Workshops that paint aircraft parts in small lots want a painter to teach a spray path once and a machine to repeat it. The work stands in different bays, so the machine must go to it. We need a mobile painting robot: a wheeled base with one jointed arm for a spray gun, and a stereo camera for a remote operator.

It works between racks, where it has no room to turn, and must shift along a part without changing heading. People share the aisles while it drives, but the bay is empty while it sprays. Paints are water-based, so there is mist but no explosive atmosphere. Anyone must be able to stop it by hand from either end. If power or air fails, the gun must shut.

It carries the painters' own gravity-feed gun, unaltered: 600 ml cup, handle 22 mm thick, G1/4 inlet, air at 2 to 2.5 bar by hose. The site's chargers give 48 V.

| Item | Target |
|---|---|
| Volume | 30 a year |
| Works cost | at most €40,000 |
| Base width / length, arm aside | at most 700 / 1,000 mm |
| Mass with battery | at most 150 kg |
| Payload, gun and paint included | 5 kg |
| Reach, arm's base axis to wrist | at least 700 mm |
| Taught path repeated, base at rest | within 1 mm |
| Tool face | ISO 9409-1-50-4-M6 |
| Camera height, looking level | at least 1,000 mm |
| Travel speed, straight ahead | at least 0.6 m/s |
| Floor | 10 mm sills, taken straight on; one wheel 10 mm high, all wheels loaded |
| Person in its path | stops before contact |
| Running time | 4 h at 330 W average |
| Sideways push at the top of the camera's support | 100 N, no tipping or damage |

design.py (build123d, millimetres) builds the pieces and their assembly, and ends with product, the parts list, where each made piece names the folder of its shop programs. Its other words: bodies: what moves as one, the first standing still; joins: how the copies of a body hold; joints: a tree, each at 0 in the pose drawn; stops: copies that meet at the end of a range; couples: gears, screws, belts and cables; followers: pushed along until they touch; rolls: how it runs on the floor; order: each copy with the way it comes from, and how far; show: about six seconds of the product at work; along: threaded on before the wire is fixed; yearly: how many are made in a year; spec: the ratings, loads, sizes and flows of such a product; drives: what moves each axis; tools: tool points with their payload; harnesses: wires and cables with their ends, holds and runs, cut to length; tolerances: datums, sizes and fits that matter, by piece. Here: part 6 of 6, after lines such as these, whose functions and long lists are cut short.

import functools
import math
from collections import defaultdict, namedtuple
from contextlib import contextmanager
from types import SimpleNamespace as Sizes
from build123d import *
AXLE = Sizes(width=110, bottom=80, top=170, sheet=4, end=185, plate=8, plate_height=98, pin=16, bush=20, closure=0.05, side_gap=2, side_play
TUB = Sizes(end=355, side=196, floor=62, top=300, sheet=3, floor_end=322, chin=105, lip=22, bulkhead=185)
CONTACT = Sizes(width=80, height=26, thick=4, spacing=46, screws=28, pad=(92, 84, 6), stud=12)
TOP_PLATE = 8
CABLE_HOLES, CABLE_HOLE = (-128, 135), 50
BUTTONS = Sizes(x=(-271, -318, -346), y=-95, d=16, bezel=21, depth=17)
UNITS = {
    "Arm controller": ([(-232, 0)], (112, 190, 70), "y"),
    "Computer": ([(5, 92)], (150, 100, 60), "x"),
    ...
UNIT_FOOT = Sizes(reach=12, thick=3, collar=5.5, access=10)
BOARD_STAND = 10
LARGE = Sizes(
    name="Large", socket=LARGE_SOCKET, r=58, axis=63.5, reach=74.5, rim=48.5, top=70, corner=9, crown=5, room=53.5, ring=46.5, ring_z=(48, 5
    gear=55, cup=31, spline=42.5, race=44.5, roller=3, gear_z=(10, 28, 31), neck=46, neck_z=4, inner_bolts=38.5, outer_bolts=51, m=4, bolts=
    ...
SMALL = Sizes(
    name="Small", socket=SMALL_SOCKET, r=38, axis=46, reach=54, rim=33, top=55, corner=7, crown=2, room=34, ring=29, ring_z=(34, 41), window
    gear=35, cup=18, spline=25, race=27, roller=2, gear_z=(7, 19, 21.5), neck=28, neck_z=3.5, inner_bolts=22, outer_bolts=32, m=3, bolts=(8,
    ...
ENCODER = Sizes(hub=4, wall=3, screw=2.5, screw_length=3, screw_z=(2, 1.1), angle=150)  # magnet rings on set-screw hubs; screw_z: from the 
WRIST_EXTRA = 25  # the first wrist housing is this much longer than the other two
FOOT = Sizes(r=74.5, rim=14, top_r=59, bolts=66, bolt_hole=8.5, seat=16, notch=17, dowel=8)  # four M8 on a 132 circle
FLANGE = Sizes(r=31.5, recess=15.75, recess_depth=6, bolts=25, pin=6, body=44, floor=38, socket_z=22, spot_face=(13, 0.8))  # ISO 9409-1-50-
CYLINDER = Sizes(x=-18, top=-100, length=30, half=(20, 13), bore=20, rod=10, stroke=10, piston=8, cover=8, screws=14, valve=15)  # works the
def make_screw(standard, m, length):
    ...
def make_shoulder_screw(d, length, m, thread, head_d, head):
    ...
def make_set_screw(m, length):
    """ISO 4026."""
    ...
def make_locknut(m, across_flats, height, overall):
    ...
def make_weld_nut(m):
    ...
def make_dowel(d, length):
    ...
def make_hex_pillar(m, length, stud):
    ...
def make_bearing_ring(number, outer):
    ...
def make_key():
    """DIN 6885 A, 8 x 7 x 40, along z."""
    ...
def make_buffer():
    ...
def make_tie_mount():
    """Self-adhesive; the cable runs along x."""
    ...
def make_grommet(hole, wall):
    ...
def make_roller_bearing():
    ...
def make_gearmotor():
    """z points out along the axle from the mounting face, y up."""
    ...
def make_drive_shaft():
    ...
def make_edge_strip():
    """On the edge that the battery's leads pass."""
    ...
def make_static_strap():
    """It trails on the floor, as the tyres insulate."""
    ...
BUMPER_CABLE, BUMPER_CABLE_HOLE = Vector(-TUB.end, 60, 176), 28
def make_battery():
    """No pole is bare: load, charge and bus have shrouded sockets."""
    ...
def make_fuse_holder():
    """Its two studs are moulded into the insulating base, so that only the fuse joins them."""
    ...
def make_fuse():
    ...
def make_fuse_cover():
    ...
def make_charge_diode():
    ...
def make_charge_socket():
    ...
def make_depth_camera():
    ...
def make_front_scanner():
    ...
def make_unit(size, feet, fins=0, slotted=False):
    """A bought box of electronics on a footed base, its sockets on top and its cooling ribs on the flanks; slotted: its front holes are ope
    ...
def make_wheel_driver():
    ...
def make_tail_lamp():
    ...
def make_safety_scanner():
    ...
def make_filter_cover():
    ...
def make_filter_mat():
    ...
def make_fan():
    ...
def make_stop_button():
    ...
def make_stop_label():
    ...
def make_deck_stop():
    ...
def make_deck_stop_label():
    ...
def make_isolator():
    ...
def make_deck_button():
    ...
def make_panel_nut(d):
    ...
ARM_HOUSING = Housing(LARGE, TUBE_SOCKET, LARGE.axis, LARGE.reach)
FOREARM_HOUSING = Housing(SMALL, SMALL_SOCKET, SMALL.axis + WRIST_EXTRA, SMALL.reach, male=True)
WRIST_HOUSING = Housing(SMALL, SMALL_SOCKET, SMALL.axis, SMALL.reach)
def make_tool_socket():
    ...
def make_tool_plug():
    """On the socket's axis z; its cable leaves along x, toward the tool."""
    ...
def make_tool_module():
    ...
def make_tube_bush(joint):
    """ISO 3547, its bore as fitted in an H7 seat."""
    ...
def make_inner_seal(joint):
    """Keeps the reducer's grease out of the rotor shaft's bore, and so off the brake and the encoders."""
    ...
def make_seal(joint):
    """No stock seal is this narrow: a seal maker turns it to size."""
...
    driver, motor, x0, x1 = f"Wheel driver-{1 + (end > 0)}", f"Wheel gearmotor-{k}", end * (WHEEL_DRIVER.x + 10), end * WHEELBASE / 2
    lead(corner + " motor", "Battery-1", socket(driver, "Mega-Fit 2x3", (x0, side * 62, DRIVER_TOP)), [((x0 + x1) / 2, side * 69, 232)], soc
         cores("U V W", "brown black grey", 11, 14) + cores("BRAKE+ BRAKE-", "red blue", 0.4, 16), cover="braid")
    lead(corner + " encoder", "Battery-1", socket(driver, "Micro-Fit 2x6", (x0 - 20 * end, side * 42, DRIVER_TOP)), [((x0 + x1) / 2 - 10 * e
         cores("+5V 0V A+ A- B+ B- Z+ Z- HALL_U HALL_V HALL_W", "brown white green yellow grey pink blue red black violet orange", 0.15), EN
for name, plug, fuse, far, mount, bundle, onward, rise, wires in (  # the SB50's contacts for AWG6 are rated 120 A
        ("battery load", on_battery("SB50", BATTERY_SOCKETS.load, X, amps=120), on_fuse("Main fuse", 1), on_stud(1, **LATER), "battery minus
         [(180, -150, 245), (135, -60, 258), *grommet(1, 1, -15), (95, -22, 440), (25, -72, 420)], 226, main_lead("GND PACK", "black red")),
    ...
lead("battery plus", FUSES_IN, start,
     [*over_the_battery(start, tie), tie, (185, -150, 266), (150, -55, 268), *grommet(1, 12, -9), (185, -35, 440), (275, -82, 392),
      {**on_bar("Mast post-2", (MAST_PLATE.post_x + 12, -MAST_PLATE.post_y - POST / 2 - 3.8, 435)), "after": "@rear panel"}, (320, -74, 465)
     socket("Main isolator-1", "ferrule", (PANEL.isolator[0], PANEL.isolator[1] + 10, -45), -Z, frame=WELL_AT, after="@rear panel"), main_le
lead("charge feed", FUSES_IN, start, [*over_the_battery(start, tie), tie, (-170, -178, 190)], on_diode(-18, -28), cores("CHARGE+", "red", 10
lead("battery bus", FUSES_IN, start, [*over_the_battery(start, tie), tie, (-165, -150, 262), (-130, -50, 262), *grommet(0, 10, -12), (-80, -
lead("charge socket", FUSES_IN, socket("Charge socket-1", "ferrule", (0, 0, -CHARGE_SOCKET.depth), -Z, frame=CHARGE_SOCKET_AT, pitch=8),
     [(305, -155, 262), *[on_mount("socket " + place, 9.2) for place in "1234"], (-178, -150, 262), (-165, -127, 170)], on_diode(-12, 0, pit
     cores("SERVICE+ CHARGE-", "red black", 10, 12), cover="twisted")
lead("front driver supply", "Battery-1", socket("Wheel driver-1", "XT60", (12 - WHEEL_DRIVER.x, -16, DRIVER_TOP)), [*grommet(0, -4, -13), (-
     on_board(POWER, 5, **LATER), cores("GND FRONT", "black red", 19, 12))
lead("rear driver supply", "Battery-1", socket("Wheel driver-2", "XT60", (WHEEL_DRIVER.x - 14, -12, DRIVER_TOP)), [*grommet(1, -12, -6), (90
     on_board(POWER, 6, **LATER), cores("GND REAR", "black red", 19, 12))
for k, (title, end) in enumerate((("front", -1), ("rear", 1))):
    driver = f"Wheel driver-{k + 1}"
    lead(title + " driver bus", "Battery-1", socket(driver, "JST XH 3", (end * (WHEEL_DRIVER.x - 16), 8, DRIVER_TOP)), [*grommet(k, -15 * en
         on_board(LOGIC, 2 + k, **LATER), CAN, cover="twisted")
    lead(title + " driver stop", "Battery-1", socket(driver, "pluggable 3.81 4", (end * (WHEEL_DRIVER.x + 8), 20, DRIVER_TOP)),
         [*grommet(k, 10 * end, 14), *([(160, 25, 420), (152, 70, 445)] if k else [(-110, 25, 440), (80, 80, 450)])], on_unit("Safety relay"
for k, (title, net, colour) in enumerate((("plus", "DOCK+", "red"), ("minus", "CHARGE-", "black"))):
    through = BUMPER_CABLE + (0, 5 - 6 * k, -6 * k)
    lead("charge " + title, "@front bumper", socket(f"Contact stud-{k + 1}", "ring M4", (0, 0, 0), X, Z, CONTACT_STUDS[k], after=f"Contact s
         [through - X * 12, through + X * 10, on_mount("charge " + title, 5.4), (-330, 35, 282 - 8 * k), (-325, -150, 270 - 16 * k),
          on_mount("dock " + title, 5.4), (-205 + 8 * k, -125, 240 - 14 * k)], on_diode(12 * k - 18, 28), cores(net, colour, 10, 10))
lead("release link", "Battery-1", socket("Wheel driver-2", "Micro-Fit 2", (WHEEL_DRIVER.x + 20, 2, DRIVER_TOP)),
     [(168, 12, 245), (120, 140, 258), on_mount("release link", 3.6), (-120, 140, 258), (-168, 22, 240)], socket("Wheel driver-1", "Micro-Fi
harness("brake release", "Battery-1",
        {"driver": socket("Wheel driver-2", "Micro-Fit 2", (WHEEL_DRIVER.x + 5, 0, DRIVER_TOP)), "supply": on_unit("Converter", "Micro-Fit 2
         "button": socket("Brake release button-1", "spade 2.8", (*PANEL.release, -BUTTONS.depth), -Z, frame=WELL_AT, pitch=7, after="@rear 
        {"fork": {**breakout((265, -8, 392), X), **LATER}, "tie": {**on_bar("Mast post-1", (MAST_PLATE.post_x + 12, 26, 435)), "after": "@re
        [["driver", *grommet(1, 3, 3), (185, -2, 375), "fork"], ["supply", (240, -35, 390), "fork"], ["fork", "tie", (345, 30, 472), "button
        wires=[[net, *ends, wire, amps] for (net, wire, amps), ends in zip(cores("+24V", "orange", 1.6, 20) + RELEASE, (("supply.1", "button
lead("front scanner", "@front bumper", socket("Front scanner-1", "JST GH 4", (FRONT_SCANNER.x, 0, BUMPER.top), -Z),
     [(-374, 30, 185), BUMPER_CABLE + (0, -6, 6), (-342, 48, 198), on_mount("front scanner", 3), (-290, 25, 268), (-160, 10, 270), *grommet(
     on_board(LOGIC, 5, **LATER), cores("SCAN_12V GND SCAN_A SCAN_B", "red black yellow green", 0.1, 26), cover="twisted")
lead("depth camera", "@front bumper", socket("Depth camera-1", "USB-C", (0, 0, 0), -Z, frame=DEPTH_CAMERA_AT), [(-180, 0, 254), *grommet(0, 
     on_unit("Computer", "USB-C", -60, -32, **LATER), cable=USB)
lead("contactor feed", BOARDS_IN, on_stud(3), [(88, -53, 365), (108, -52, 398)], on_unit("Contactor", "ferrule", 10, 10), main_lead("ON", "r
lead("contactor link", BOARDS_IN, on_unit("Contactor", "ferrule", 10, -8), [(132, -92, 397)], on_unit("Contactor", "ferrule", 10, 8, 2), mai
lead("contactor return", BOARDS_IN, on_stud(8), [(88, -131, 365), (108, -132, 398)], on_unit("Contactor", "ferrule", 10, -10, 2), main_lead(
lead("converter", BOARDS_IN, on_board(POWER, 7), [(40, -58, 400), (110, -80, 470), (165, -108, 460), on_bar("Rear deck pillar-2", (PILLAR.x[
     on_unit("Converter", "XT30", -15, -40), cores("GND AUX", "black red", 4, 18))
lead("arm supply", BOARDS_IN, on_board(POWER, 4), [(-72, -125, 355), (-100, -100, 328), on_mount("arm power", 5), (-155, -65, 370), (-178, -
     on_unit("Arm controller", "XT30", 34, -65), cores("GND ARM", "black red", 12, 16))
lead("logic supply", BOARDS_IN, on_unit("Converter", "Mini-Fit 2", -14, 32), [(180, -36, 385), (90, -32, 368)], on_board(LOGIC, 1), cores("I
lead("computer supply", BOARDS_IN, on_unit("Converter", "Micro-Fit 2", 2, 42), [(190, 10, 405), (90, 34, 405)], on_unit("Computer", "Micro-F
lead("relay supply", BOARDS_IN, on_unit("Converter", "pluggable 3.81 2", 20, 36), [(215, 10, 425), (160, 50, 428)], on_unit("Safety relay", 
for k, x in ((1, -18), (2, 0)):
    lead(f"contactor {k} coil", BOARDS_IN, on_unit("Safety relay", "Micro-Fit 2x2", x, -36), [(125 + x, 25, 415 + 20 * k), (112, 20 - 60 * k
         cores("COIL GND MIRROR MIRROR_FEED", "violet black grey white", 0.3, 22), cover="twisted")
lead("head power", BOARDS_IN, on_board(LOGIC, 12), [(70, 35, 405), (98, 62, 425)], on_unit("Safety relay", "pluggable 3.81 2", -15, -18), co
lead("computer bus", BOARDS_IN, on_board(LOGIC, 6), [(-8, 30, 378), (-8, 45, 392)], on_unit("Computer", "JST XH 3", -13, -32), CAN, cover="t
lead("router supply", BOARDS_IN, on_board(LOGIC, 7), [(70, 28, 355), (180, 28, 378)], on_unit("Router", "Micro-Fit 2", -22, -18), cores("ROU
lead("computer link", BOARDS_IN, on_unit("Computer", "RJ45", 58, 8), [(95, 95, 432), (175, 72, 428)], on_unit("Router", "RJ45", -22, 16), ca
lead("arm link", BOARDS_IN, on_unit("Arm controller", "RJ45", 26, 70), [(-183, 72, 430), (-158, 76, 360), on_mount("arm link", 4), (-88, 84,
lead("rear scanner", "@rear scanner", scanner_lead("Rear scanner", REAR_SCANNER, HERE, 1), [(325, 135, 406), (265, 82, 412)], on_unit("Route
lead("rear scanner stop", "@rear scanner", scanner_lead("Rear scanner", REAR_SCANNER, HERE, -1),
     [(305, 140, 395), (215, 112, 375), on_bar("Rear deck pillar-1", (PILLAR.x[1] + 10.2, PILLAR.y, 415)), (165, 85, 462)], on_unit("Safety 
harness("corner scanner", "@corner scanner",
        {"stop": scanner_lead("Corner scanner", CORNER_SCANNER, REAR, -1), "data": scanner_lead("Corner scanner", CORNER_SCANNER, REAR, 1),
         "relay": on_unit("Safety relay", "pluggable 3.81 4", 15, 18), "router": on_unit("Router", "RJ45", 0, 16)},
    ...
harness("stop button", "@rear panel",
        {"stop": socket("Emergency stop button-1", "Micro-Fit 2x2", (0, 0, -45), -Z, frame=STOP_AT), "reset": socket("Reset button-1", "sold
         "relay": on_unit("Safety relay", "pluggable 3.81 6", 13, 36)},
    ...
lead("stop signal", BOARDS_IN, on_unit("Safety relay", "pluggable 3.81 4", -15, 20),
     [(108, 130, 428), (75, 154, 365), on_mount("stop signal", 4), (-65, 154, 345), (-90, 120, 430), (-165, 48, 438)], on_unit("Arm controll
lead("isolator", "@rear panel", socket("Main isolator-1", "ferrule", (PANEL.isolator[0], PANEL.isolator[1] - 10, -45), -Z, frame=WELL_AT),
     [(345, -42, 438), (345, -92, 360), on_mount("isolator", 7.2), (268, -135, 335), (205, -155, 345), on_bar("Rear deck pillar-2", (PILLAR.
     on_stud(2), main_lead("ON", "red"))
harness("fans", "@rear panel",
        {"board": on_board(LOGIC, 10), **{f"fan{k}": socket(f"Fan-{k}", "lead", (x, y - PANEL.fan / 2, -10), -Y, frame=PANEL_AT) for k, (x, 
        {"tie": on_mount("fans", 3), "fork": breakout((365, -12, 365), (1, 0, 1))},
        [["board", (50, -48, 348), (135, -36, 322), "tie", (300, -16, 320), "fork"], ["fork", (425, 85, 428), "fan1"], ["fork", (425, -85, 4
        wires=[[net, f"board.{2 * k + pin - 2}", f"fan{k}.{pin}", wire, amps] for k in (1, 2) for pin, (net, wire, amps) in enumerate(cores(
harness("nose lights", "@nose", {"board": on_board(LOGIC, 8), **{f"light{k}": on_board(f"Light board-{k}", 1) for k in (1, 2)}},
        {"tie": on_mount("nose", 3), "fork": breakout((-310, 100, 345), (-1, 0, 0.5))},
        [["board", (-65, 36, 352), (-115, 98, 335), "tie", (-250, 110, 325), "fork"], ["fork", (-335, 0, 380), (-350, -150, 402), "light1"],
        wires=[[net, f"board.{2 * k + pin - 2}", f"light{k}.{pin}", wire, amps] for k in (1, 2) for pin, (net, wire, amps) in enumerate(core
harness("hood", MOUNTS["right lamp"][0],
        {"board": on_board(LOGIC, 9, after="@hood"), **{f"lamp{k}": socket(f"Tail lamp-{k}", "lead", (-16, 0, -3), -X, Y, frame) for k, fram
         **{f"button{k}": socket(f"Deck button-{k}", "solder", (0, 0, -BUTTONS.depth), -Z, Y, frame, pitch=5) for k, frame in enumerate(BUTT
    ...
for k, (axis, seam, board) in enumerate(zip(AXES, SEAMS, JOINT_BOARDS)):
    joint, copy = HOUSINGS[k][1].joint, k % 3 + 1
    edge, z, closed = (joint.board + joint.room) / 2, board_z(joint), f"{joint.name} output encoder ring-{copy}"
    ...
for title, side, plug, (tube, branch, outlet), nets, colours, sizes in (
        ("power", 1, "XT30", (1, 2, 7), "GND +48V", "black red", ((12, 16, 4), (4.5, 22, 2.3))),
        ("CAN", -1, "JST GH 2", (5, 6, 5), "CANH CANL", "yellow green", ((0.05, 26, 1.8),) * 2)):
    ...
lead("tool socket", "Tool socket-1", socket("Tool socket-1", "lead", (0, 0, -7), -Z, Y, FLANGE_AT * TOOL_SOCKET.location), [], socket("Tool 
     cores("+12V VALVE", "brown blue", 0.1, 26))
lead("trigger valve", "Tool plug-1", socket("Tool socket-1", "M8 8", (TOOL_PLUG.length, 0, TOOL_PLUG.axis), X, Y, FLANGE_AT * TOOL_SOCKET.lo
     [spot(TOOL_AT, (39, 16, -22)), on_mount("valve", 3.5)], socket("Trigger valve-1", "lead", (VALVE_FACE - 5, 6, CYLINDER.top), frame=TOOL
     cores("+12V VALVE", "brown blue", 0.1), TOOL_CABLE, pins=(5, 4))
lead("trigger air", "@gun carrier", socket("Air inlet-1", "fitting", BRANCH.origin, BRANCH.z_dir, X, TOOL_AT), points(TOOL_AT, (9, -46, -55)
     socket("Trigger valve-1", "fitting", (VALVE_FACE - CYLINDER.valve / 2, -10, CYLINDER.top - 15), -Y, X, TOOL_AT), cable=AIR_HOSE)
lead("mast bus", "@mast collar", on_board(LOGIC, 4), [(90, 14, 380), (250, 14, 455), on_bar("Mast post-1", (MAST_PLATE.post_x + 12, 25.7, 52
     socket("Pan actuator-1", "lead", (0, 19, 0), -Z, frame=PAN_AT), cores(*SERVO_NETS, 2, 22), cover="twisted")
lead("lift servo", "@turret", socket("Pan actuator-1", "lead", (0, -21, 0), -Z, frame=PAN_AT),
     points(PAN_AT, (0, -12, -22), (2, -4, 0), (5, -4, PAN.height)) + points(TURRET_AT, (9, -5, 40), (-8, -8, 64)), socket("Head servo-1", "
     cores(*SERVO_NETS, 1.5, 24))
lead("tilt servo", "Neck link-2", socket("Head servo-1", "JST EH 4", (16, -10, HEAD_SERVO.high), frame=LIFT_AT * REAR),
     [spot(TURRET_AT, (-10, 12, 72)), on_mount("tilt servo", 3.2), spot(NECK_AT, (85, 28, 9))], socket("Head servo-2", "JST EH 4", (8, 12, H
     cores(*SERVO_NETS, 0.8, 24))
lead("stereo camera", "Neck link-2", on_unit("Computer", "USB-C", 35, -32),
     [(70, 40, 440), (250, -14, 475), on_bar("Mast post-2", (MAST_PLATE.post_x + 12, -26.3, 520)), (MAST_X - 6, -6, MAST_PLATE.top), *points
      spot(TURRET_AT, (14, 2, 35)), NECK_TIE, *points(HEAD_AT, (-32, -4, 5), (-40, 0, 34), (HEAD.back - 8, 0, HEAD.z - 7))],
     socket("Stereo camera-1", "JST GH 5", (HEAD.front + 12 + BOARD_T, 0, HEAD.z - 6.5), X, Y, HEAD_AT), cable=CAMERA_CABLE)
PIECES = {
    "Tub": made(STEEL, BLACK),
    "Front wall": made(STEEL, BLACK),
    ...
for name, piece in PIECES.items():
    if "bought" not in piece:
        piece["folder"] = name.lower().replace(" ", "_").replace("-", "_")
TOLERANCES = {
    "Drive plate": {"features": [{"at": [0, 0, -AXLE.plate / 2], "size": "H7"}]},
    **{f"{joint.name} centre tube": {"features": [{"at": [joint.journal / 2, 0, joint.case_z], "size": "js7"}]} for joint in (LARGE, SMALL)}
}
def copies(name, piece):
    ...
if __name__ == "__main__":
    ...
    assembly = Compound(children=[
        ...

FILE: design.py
        *copies("Large cable bridge", make_cable_bridge(ARM_HOUSING)),  # Large cable bridge
        *copies("Small cable bridge", make_cable_bridge(WRIST_HOUSING)),  # Small cable bridge
        *copies("Long cable bridge", make_cable_bridge(FOREARM_HOUSING)),  # Long cable bridge
        *copies("Tool plate", make_tool_plate()),  # Tool plate
        *copies("Tool upright", make_tool_upright()),  # Tool upright
        *copies("Gun saddle", make_gun_saddle()),  # Gun saddle
        *copies("Saddle cap", make_saddle_cap()),  # Saddle cap
        *copies("Cylinder spacer", make_cylinder_spacer()),  # Cylinder spacer
        *copies("Mast foot", make_mast_foot()),  # Mast foot
        *copies("Mast tube", make_mast_tube()),  # Mast tube
        *copies("Mast collar", make_mast_collar()),  # Mast collar
        *copies("Turret", make_turret()),  # Turret
        *copies("Neck link", make_neck_link()),  # Neck link
        *copies("Neck hub", make_neck_hub()),  # Neck hub
        *copies("Neck bar", make_neck_bar()),  # Neck bar
        *copies("Head arm", make_head_arm()),  # Head arm
        *copies("Camera case", make_camera_case()),  # Camera case
        *copies("Camera bezel", make_camera_bezel()),  # Camera bezel
        *copies("Wheel gearmotor", make_gearmotor()),  # Wheel gearmotor
        *copies("Gearmotor shaft", make_drive_shaft()),  # Gearmotor shaft
        *copies("Wheel key", make_key()),  # Wheel key
        *copies("Roller bearing", make_roller_bearing()),  # Roller bearing
        *copies("Roller screw", make_screw(CAP, 6, 100)),  # Roller screw
        *copies("Axle pin", make_shoulder_screw(AXLE.pin - 0.05, 2 * PIVOT_HALF, 12, 18, 24, 11)),  # Axle pin
        *copies("Locknut M5", make_locknut(5, 8, 4.7, 6.2)),  # Locknut M5
        *copies("Locknut M6", make_locknut(6, 10, 5.2, 7)),  # Locknut M6
        *copies("Locknut M12", make_locknut(12, 18, 10.8, 14.4)),  # Locknut M12
        *copies("Weld nut M3", make_weld_nut(3)),  # Weld nut M3
        *copies("Weld nut M4", make_weld_nut(4)),  # Weld nut M4
        *copies("Weld nut M5", make_weld_nut(5)),  # Weld nut M5
        *copies("Weld nut M6", make_weld_nut(6)),  # Weld nut M6
        *copies("Dowel 8x20", make_dowel(FOOT.dowel, 20)),  # Dowel 8x20
        *copies("Dowel 6x12", make_dowel(FLANGE.pin, 12)),  # Dowel 6x12
        *copies("Set screw M2.5x3", make_set_screw(ENCODER.screw, ENCODER.screw_length)),  # Set screw M2.5x3
        *copies("Collar screw", make_shoulder_screw(UNIT_FOOT.collar, UNIT_FOOT.thick + 0.1, 4, 6, 8.5, 2.4)),  # Collar screw
        *copies("Axle buffer", make_buffer()),  # Axle buffer
        *copies("Grommet", make_grommet(CABLE_HOLE, TOP_PLATE)),  # Grommet
        *copies("Bumper grommet", make_grommet(BUMPER_CABLE_HOLE, TUB.sheet)),  # Bumper grommet
        *copies("Tie mount", make_tie_mount()),  # Tie mount
        *copies("Edge strip", make_edge_strip()),  # Edge strip
        *copies("Static strap", make_static_strap()),  # Static strap
        *copies("Battery", make_battery()),  # Battery
        *copies("Main fuse", make_fuse()),  # Main fuse
        *copies("Charge fuse", make_fuse()),  # Charge fuse
        *copies("Fuse holder", make_fuse_holder()),  # Fuse holder
        *copies("Fuse cover", make_fuse_cover()),  # Fuse cover
        *copies("Charge diode", make_charge_diode()),  # Charge diode
        *copies("Charge socket", make_charge_socket()),  # Charge socket
        *copies("Contact stud", make_hex_pillar(4, CONTACT.stud, CONTACT.thick)),  # Contact stud
        *copies("Wheel driver", make_wheel_driver()),  # Wheel driver
        *copies("Arm controller", make_unit(*UNITS["Arm controller"][1:], fins=17, slotted=True)),  # Arm controller
        *copies("Computer", make_unit(*UNITS["Computer"][1:], fins=13)),  # Computer
        *copies("Contactor", make_unit(*UNITS["Contactor"][1:])),  # Contactor
        *copies("Safety relay", make_unit(*UNITS["Safety relay"][1:])),  # Safety relay
        *copies("Converter", make_unit(*UNITS["Converter"][1:], fins=9)),  # Converter
        *copies("Router", make_unit(*UNITS["Router"][1:])),  # Router
        *copies("Depth camera", make_depth_camera()),  # Depth camera
        *copies("Front scanner", make_front_scanner()),  # Front scanner
        *copies("Rear scanner", make_safety_scanner()),  # Rear scanner
        *copies("Corner scanner", make_safety_scanner()),  # Corner scanner
        *copies("Fan", make_fan()),  # Fan
        *copies("Filter cover", make_filter_cover()),  # Filter cover
        *copies("Filter mat", make_filter_mat()),  # Filter mat
        *copies("Tail lamp", make_tail_lamp()),  # Tail lamp
        *copies("Emergency stop button", make_stop_button()),  # Emergency stop button
        *copies("Stop label", make_stop_label()),  # Stop label
        *copies("Deck stop label", make_deck_stop_label()),  # Deck stop label
        *copies("Main isolator", make_isolator()),  # Main isolator
        *copies("Panel nut M22", make_panel_nut(22)),  # Panel nut M22
        *copies("Deck button", make_deck_button()),  # Deck button
        *copies("Reset button", make_deck_button()),  # Reset button
        *copies("Brake release button", make_deck_button()),  # Brake release button

        *copies("Deck stop button", make_deck_stop()),  # Deck stop button
        *copies("Panel nut M16", make_panel_nut(BUTTONS.d)),  # Panel nut M16
        *copies("Board pillar M3x10", make_hex_pillar(3, BOARD_STAND, 6)),  # Board pillar M3x10
        *copies("Large board pillar", make_hex_pillar(3, LARGE.pillar_lengths[0], 12)),  # Large board pillar
        *copies("Small board pillar", make_hex_pillar(2.5, SMALL.pillar_lengths[0], 10)),  # Small board pillar
        *copies("Large lid pillar", make_hex_pillar(3, LARGE.pillar_lengths[1], 6)),  # Large lid pillar
        *copies("Small lid pillar", make_hex_pillar(2.5, SMALL.pillar_lengths[1], 6)),  # Small lid pillar
        *copies("Long lid pillar", make_hex_pillar(2.5, SMALL.pillar_lengths[1] + WRIST_EXTRA, 6)),  # Long lid pillar
        *copies("Bearing 6805 inner ring", make_bearing_ring("6805", outer=False)),  # Bearing 6805 inner ring
        *copies("Bearing 6805 outer ring", make_bearing_ring("6805", outer=True)),  # Bearing 6805 outer ring
        *copies("Bearing 6803 inner ring", make_bearing_ring("6803", outer=False)),  # Bearing 6803 inner ring
        *copies("Bearing 6803 outer ring", make_bearing_ring("6803", outer=True)),  # Bearing 6803 outer ring
        *copies("Large stator", make_stator(LARGE)),  # Large stator
        *copies("Large rotor", make_rotor(LARGE)),  # Large rotor
        *copies("Small stator", make_stator(SMALL)),  # Small stator
        *copies("Small rotor", make_rotor(SMALL)),  # Small rotor
        *copies("Large flexspline", make_flexspline(LARGE)),  # Large flexspline
        *copies("Large circular spline", make_circular_spline(LARGE)),  # Large circular spline
        *copies("Large wave generator", make_wave_generator(LARGE)),  # Large wave generator
        *copies("Large crossed roller inner ring", make_crossed_roller_inner(LARGE)),  # Large crossed roller inner ring
        *copies("Large crossed roller outer ring", make_crossed_roller_outer(LARGE)),  # Large crossed roller outer ring
        *copies("Small flexspline", make_flexspline(SMALL)),  # Small flexspline
        *copies("Small circular spline", make_circular_spline(SMALL)),  # Small circular spline
        *copies("Small wave generator", make_wave_generator(SMALL)),  # Small wave generator
        *copies("Small crossed roller inner ring", make_crossed_roller_inner(SMALL)),  # Small crossed roller inner ring
        *copies("Small crossed roller outer ring", make_crossed_roller_outer(SMALL)),  # Small crossed roller outer ring
        *copies("Large lip seal", make_seal(LARGE)),  # Large lip seal
        *copies("Small lip seal", make_seal(SMALL)),  # Small lip seal
        *copies("Large inner seal", make_inner_seal(LARGE)),  # Large inner seal
        *copies("Small inner seal", make_inner_seal(SMALL)),  # Small inner seal
        *copies("Large tube bush", make_tube_bush(LARGE)),  # Large tube bush
        *copies("Small tube bush", make_tube_bush(SMALL)),  # Small tube bush
        *copies("Large lead grommet", make_lead_grommet(LARGE)),  # Large lead grommet
        *copies("Small lead grommet", make_lead_grommet(SMALL)),  # Small lead grommet
        *copies("Large wave spring", make_wave_spring(LARGE)),  # Large wave spring
        *copies("Small wave spring", make_wave_spring(SMALL)),  # Small wave spring
        *copies("Large snap ring", make_snap_ring(LARGE)),  # Large snap ring
        *copies("Small snap ring", make_snap_ring(SMALL)),  # Small snap ring
        *copies("Large brake solenoid", make_brake_solenoid(LARGE)),  # Large brake solenoid
        *copies("Large brake pin", make_brake_pin(LARGE)),  # Large brake pin
        *copies("Small brake solenoid", make_brake_solenoid(SMALL)),  # Small brake solenoid
        *copies("Small brake pin", make_brake_pin(SMALL)),  # Small brake pin
        *copies("Large motor encoder ring", make_motor_encoder_ring(LARGE)),  # Large motor encoder ring
        *copies("Small motor encoder ring", make_motor_encoder_ring(SMALL)),  # Small motor encoder ring
        *copies("Large output encoder ring", make_output_encoder_ring(LARGE)),  # Large output encoder ring
        *copies("Small output encoder ring", make_output_encoder_ring(SMALL)),  # Small output encoder ring
        *copies("Tool module", make_tool_module()),  # Tool module
        *copies("Tool socket", make_tool_socket()),  # Tool socket
        *copies("Tool plug", make_tool_plug()),  # Tool plug
        *copies("Spray gun", make_gun_body()),  # Spray gun
        *copies("Air cap", make_air_cap()),  # Air cap
        *copies("Needle knob", make_gun_knob()),  # Needle knob
        *copies("Fan knob", make_fan_knob()),  # Fan knob
        *copies("Air inlet", make_air_inlet()),  # Air inlet
        *copies("Gun trigger", make_gun_trigger()),  # Gun trigger
        *copies("Paint cup", make_paint_cup()),  # Paint cup
        *copies("Cup lid", make_cup_lid()),  # Cup lid
        *copies("Trigger cylinder", make_trigger_cylinder()),  # Trigger cylinder
        *copies("Trigger rod", make_trigger_rod()),  # Trigger rod
        *copies("Trigger valve", make_trigger_valve()),  # Trigger valve
        *copies("Pan actuator", make_pan_actuator()),  # Pan actuator
        *copies("Pan output", make_pan_output()),  # Pan output
        *copies("Head servo", make_head_servo()),  # Head servo
        *copies("Head servo horn", make_head_servo_horn()),  # Head servo horn
        *copies("Stereo camera", make_stereo_camera()),  # Stereo camera
        *copies("Button screw M2.5x6, locking patch", make_screw(BUTTON, 2.5, 6)),  # Button screw M2.5x6, locking patch
        *copies("Button screw M4x10, locking patch", make_screw(BUTTON, 4, 10)),  # Button screw M4x10, locking patch
        *copies("Button screw M4x12, locking patch", make_screw(BUTTON, 4, 12)),  # Button screw M4x12, locking patch
        *copies("Button screw M4x16, locking patch", make_screw(BUTTON, 4, 16)),  # Button screw M4x16, locking patch
        *copies("Button screw M5x12, locking patch", make_screw(BUTTON, 5, 12)),  # Button screw M5x12, locking patch
        *copies("Button screw M5x16, locking patch", make_screw(BUTTON, 5, 16)),  # Button screw M5x16, locking patch
        *copies("Button screw M6x16, locking patch", make_screw(BUTTON, 6, 16)),  # Button screw M6x16, locking patch
        *copies("Cap screw M2.5x8, locking patch", make_screw(CAP, 2.5, 8)),  # Cap screw M2.5x8, locking patch
        *copies("Cap screw M2.5x30, locking patch", make_screw(CAP, 2.5, 30)),  # Cap screw M2.5x30, locking patch
        *copies("Cap screw M3x6, locking patch", make_screw(CAP, 3, 6)),  # Cap screw M3x6, locking patch
        *copies("Cap screw M3x8, locking patch", make_screw(CAP, 3, 8)),  # Cap screw M3x8, locking patch
        *copies("Cap screw M3x10, locking patch", make_screw(CAP, 3, 10)),  # Cap screw M3x10, locking patch
        *copies("Cap screw M3x12, locking patch", make_screw(CAP, 3, 12)),  # Cap screw M3x12, locking patch
        *copies("Cap screw M3x25, locking patch", make_screw(CAP, 3, 25)),  # Cap screw M3x25, locking patch
        *copies("Cap screw M4x6, locking patch", make_screw(CAP, 4, 6)),  # Cap screw M4x6, locking patch
        *copies("Cap screw M4x10, locking patch", make_screw(CAP, 4, 10)),  # Cap screw M4x10, locking patch
        *copies("Cap screw M4x12, locking patch", make_screw(CAP, 4, 12)),  # Cap screw M4x12, locking patch
        *copies("Cap screw M4x30, locking patch", make_screw(CAP, 4, 30)),  # Cap screw M4x30, locking patch
        *copies("Cap screw M4x35, locking patch", make_screw(CAP, 4, 35)),  # Cap screw M4x35, locking patch
        *copies("Cap screw M5x16, locking patch", make_screw(CAP, 5, 16)),  # Cap screw M5x16, locking patch
        *copies("Cap screw M6x16, locking patch", make_screw(CAP, 6, 16)),  # Cap screw M6x16, locking patch
        *copies("Cap screw M6x20, locking patch", make_screw(CAP, 6, 20)),  # Cap screw M6x20, locking patch
        *copies("Cap screw M8x25, locking patch", make_screw(CAP, 8, 25)),  # Cap screw M8x25, locking patch
        *copies("Cap screw M8x90, locking patch", make_screw(CAP, 8, 90)),  # Cap screw M8x90, locking patch
        *copies("Countersunk screw M3x8, locking patch", make_screw(SUNK, 3, 8)),  # Countersunk screw M3x8, locking patch
        *copies("Countersunk screw M4x10, locking patch", make_screw(SUNK, 4, 10)),  # Countersunk screw M4x10, locking patch
        *copies("Countersunk screw M6x20, locking patch", make_screw(SUNK, 6, 20)),  # Countersunk screw M6x20, locking patch
        *copies("Countersunk screw M8x30, locking patch", make_screw(SUNK, 8, 30)),  # Countersunk screw M8x30, locking patch
        *copies("Hexagon bolt M10x25, locking patch", make_screw(HEXAGON, 10, 25)),  # Hexagon bolt M10x25, locking patch
        *copies("Tapping screw 2.2x6.5", make_screw(TAPPING, 2.2, 6.5)),  # Tapping screw 2.2x6.5
        *copies("Tapping screw 2.9x9.5", make_screw(TAPPING, 2.9, 9.5)),  # Tapping screw 2.9x9.5
    ])

product = {
    "name": "Daystar mobile painting robot with mecanum wheels, six-axis arm and camera mast",
    "yearly": 30,
    "pieces": PIECES,
    "bodies": BODIES,
    "joins": JOINS,
    "joints": JOINTS,
    "couples": COUPLES,
    "followers": [{"joint": "trigger", "between": ["Gun trigger-1", "Trigger rod-1"], "toward": -1}],
    "stops": STOPS,
    "drives": DRIVES,
    "rolls": {"along": [-1, 0, 0], "wheels": TYRES},  # with its wheels at unlike speeds it also goes sideways and turns on the spot
    "tools": [{"on": "Tool flange-1", "at": numbers(spot(TOOL_AT)), "payload_kg": 5}],  # the gun and its paint are part of these 5 kg
    "harnesses": HARNESSES,
    "tolerances": TOLERANCES,
    "order": BENCHES[0],
    "show": [
        {"move": {"roll": 300, "neck lift": 28, "head tilt": 18, "head pan": 25}, "seconds": 1.2},
        {"move": {"base": 35, "shoulder": -25, "elbow": 10, "wrist 1": -105, "wrist 2": 35, "wrist 3": 10}, "seconds": 1.2},
        {"move": {"spray": CYLINDER.stroke}, "seconds": 0.4},
        {"move": {"base": -30, "wrist 2": -30, "wrist 3": -10, "head pan": -25}, "seconds": 1.2},
        {"move": {"base": 35, "shoulder": -32, "elbow": -8, "wrist 1": -130, "wrist 2": 35, "wrist 3": 10, "head pan": 25}, "seconds": 1.2},
        {"move": {name: 0 for name in (*AXES, "spray", "roll", "neck lift", "head tilt", "head pan")}, "seconds": 1.4},
    ],
    "spec": {"grams": 125000, "volts": 48, "watts": 330, "run_hours": 4, "mates": [["Tool flange-1", "PCD 50"]]},
}
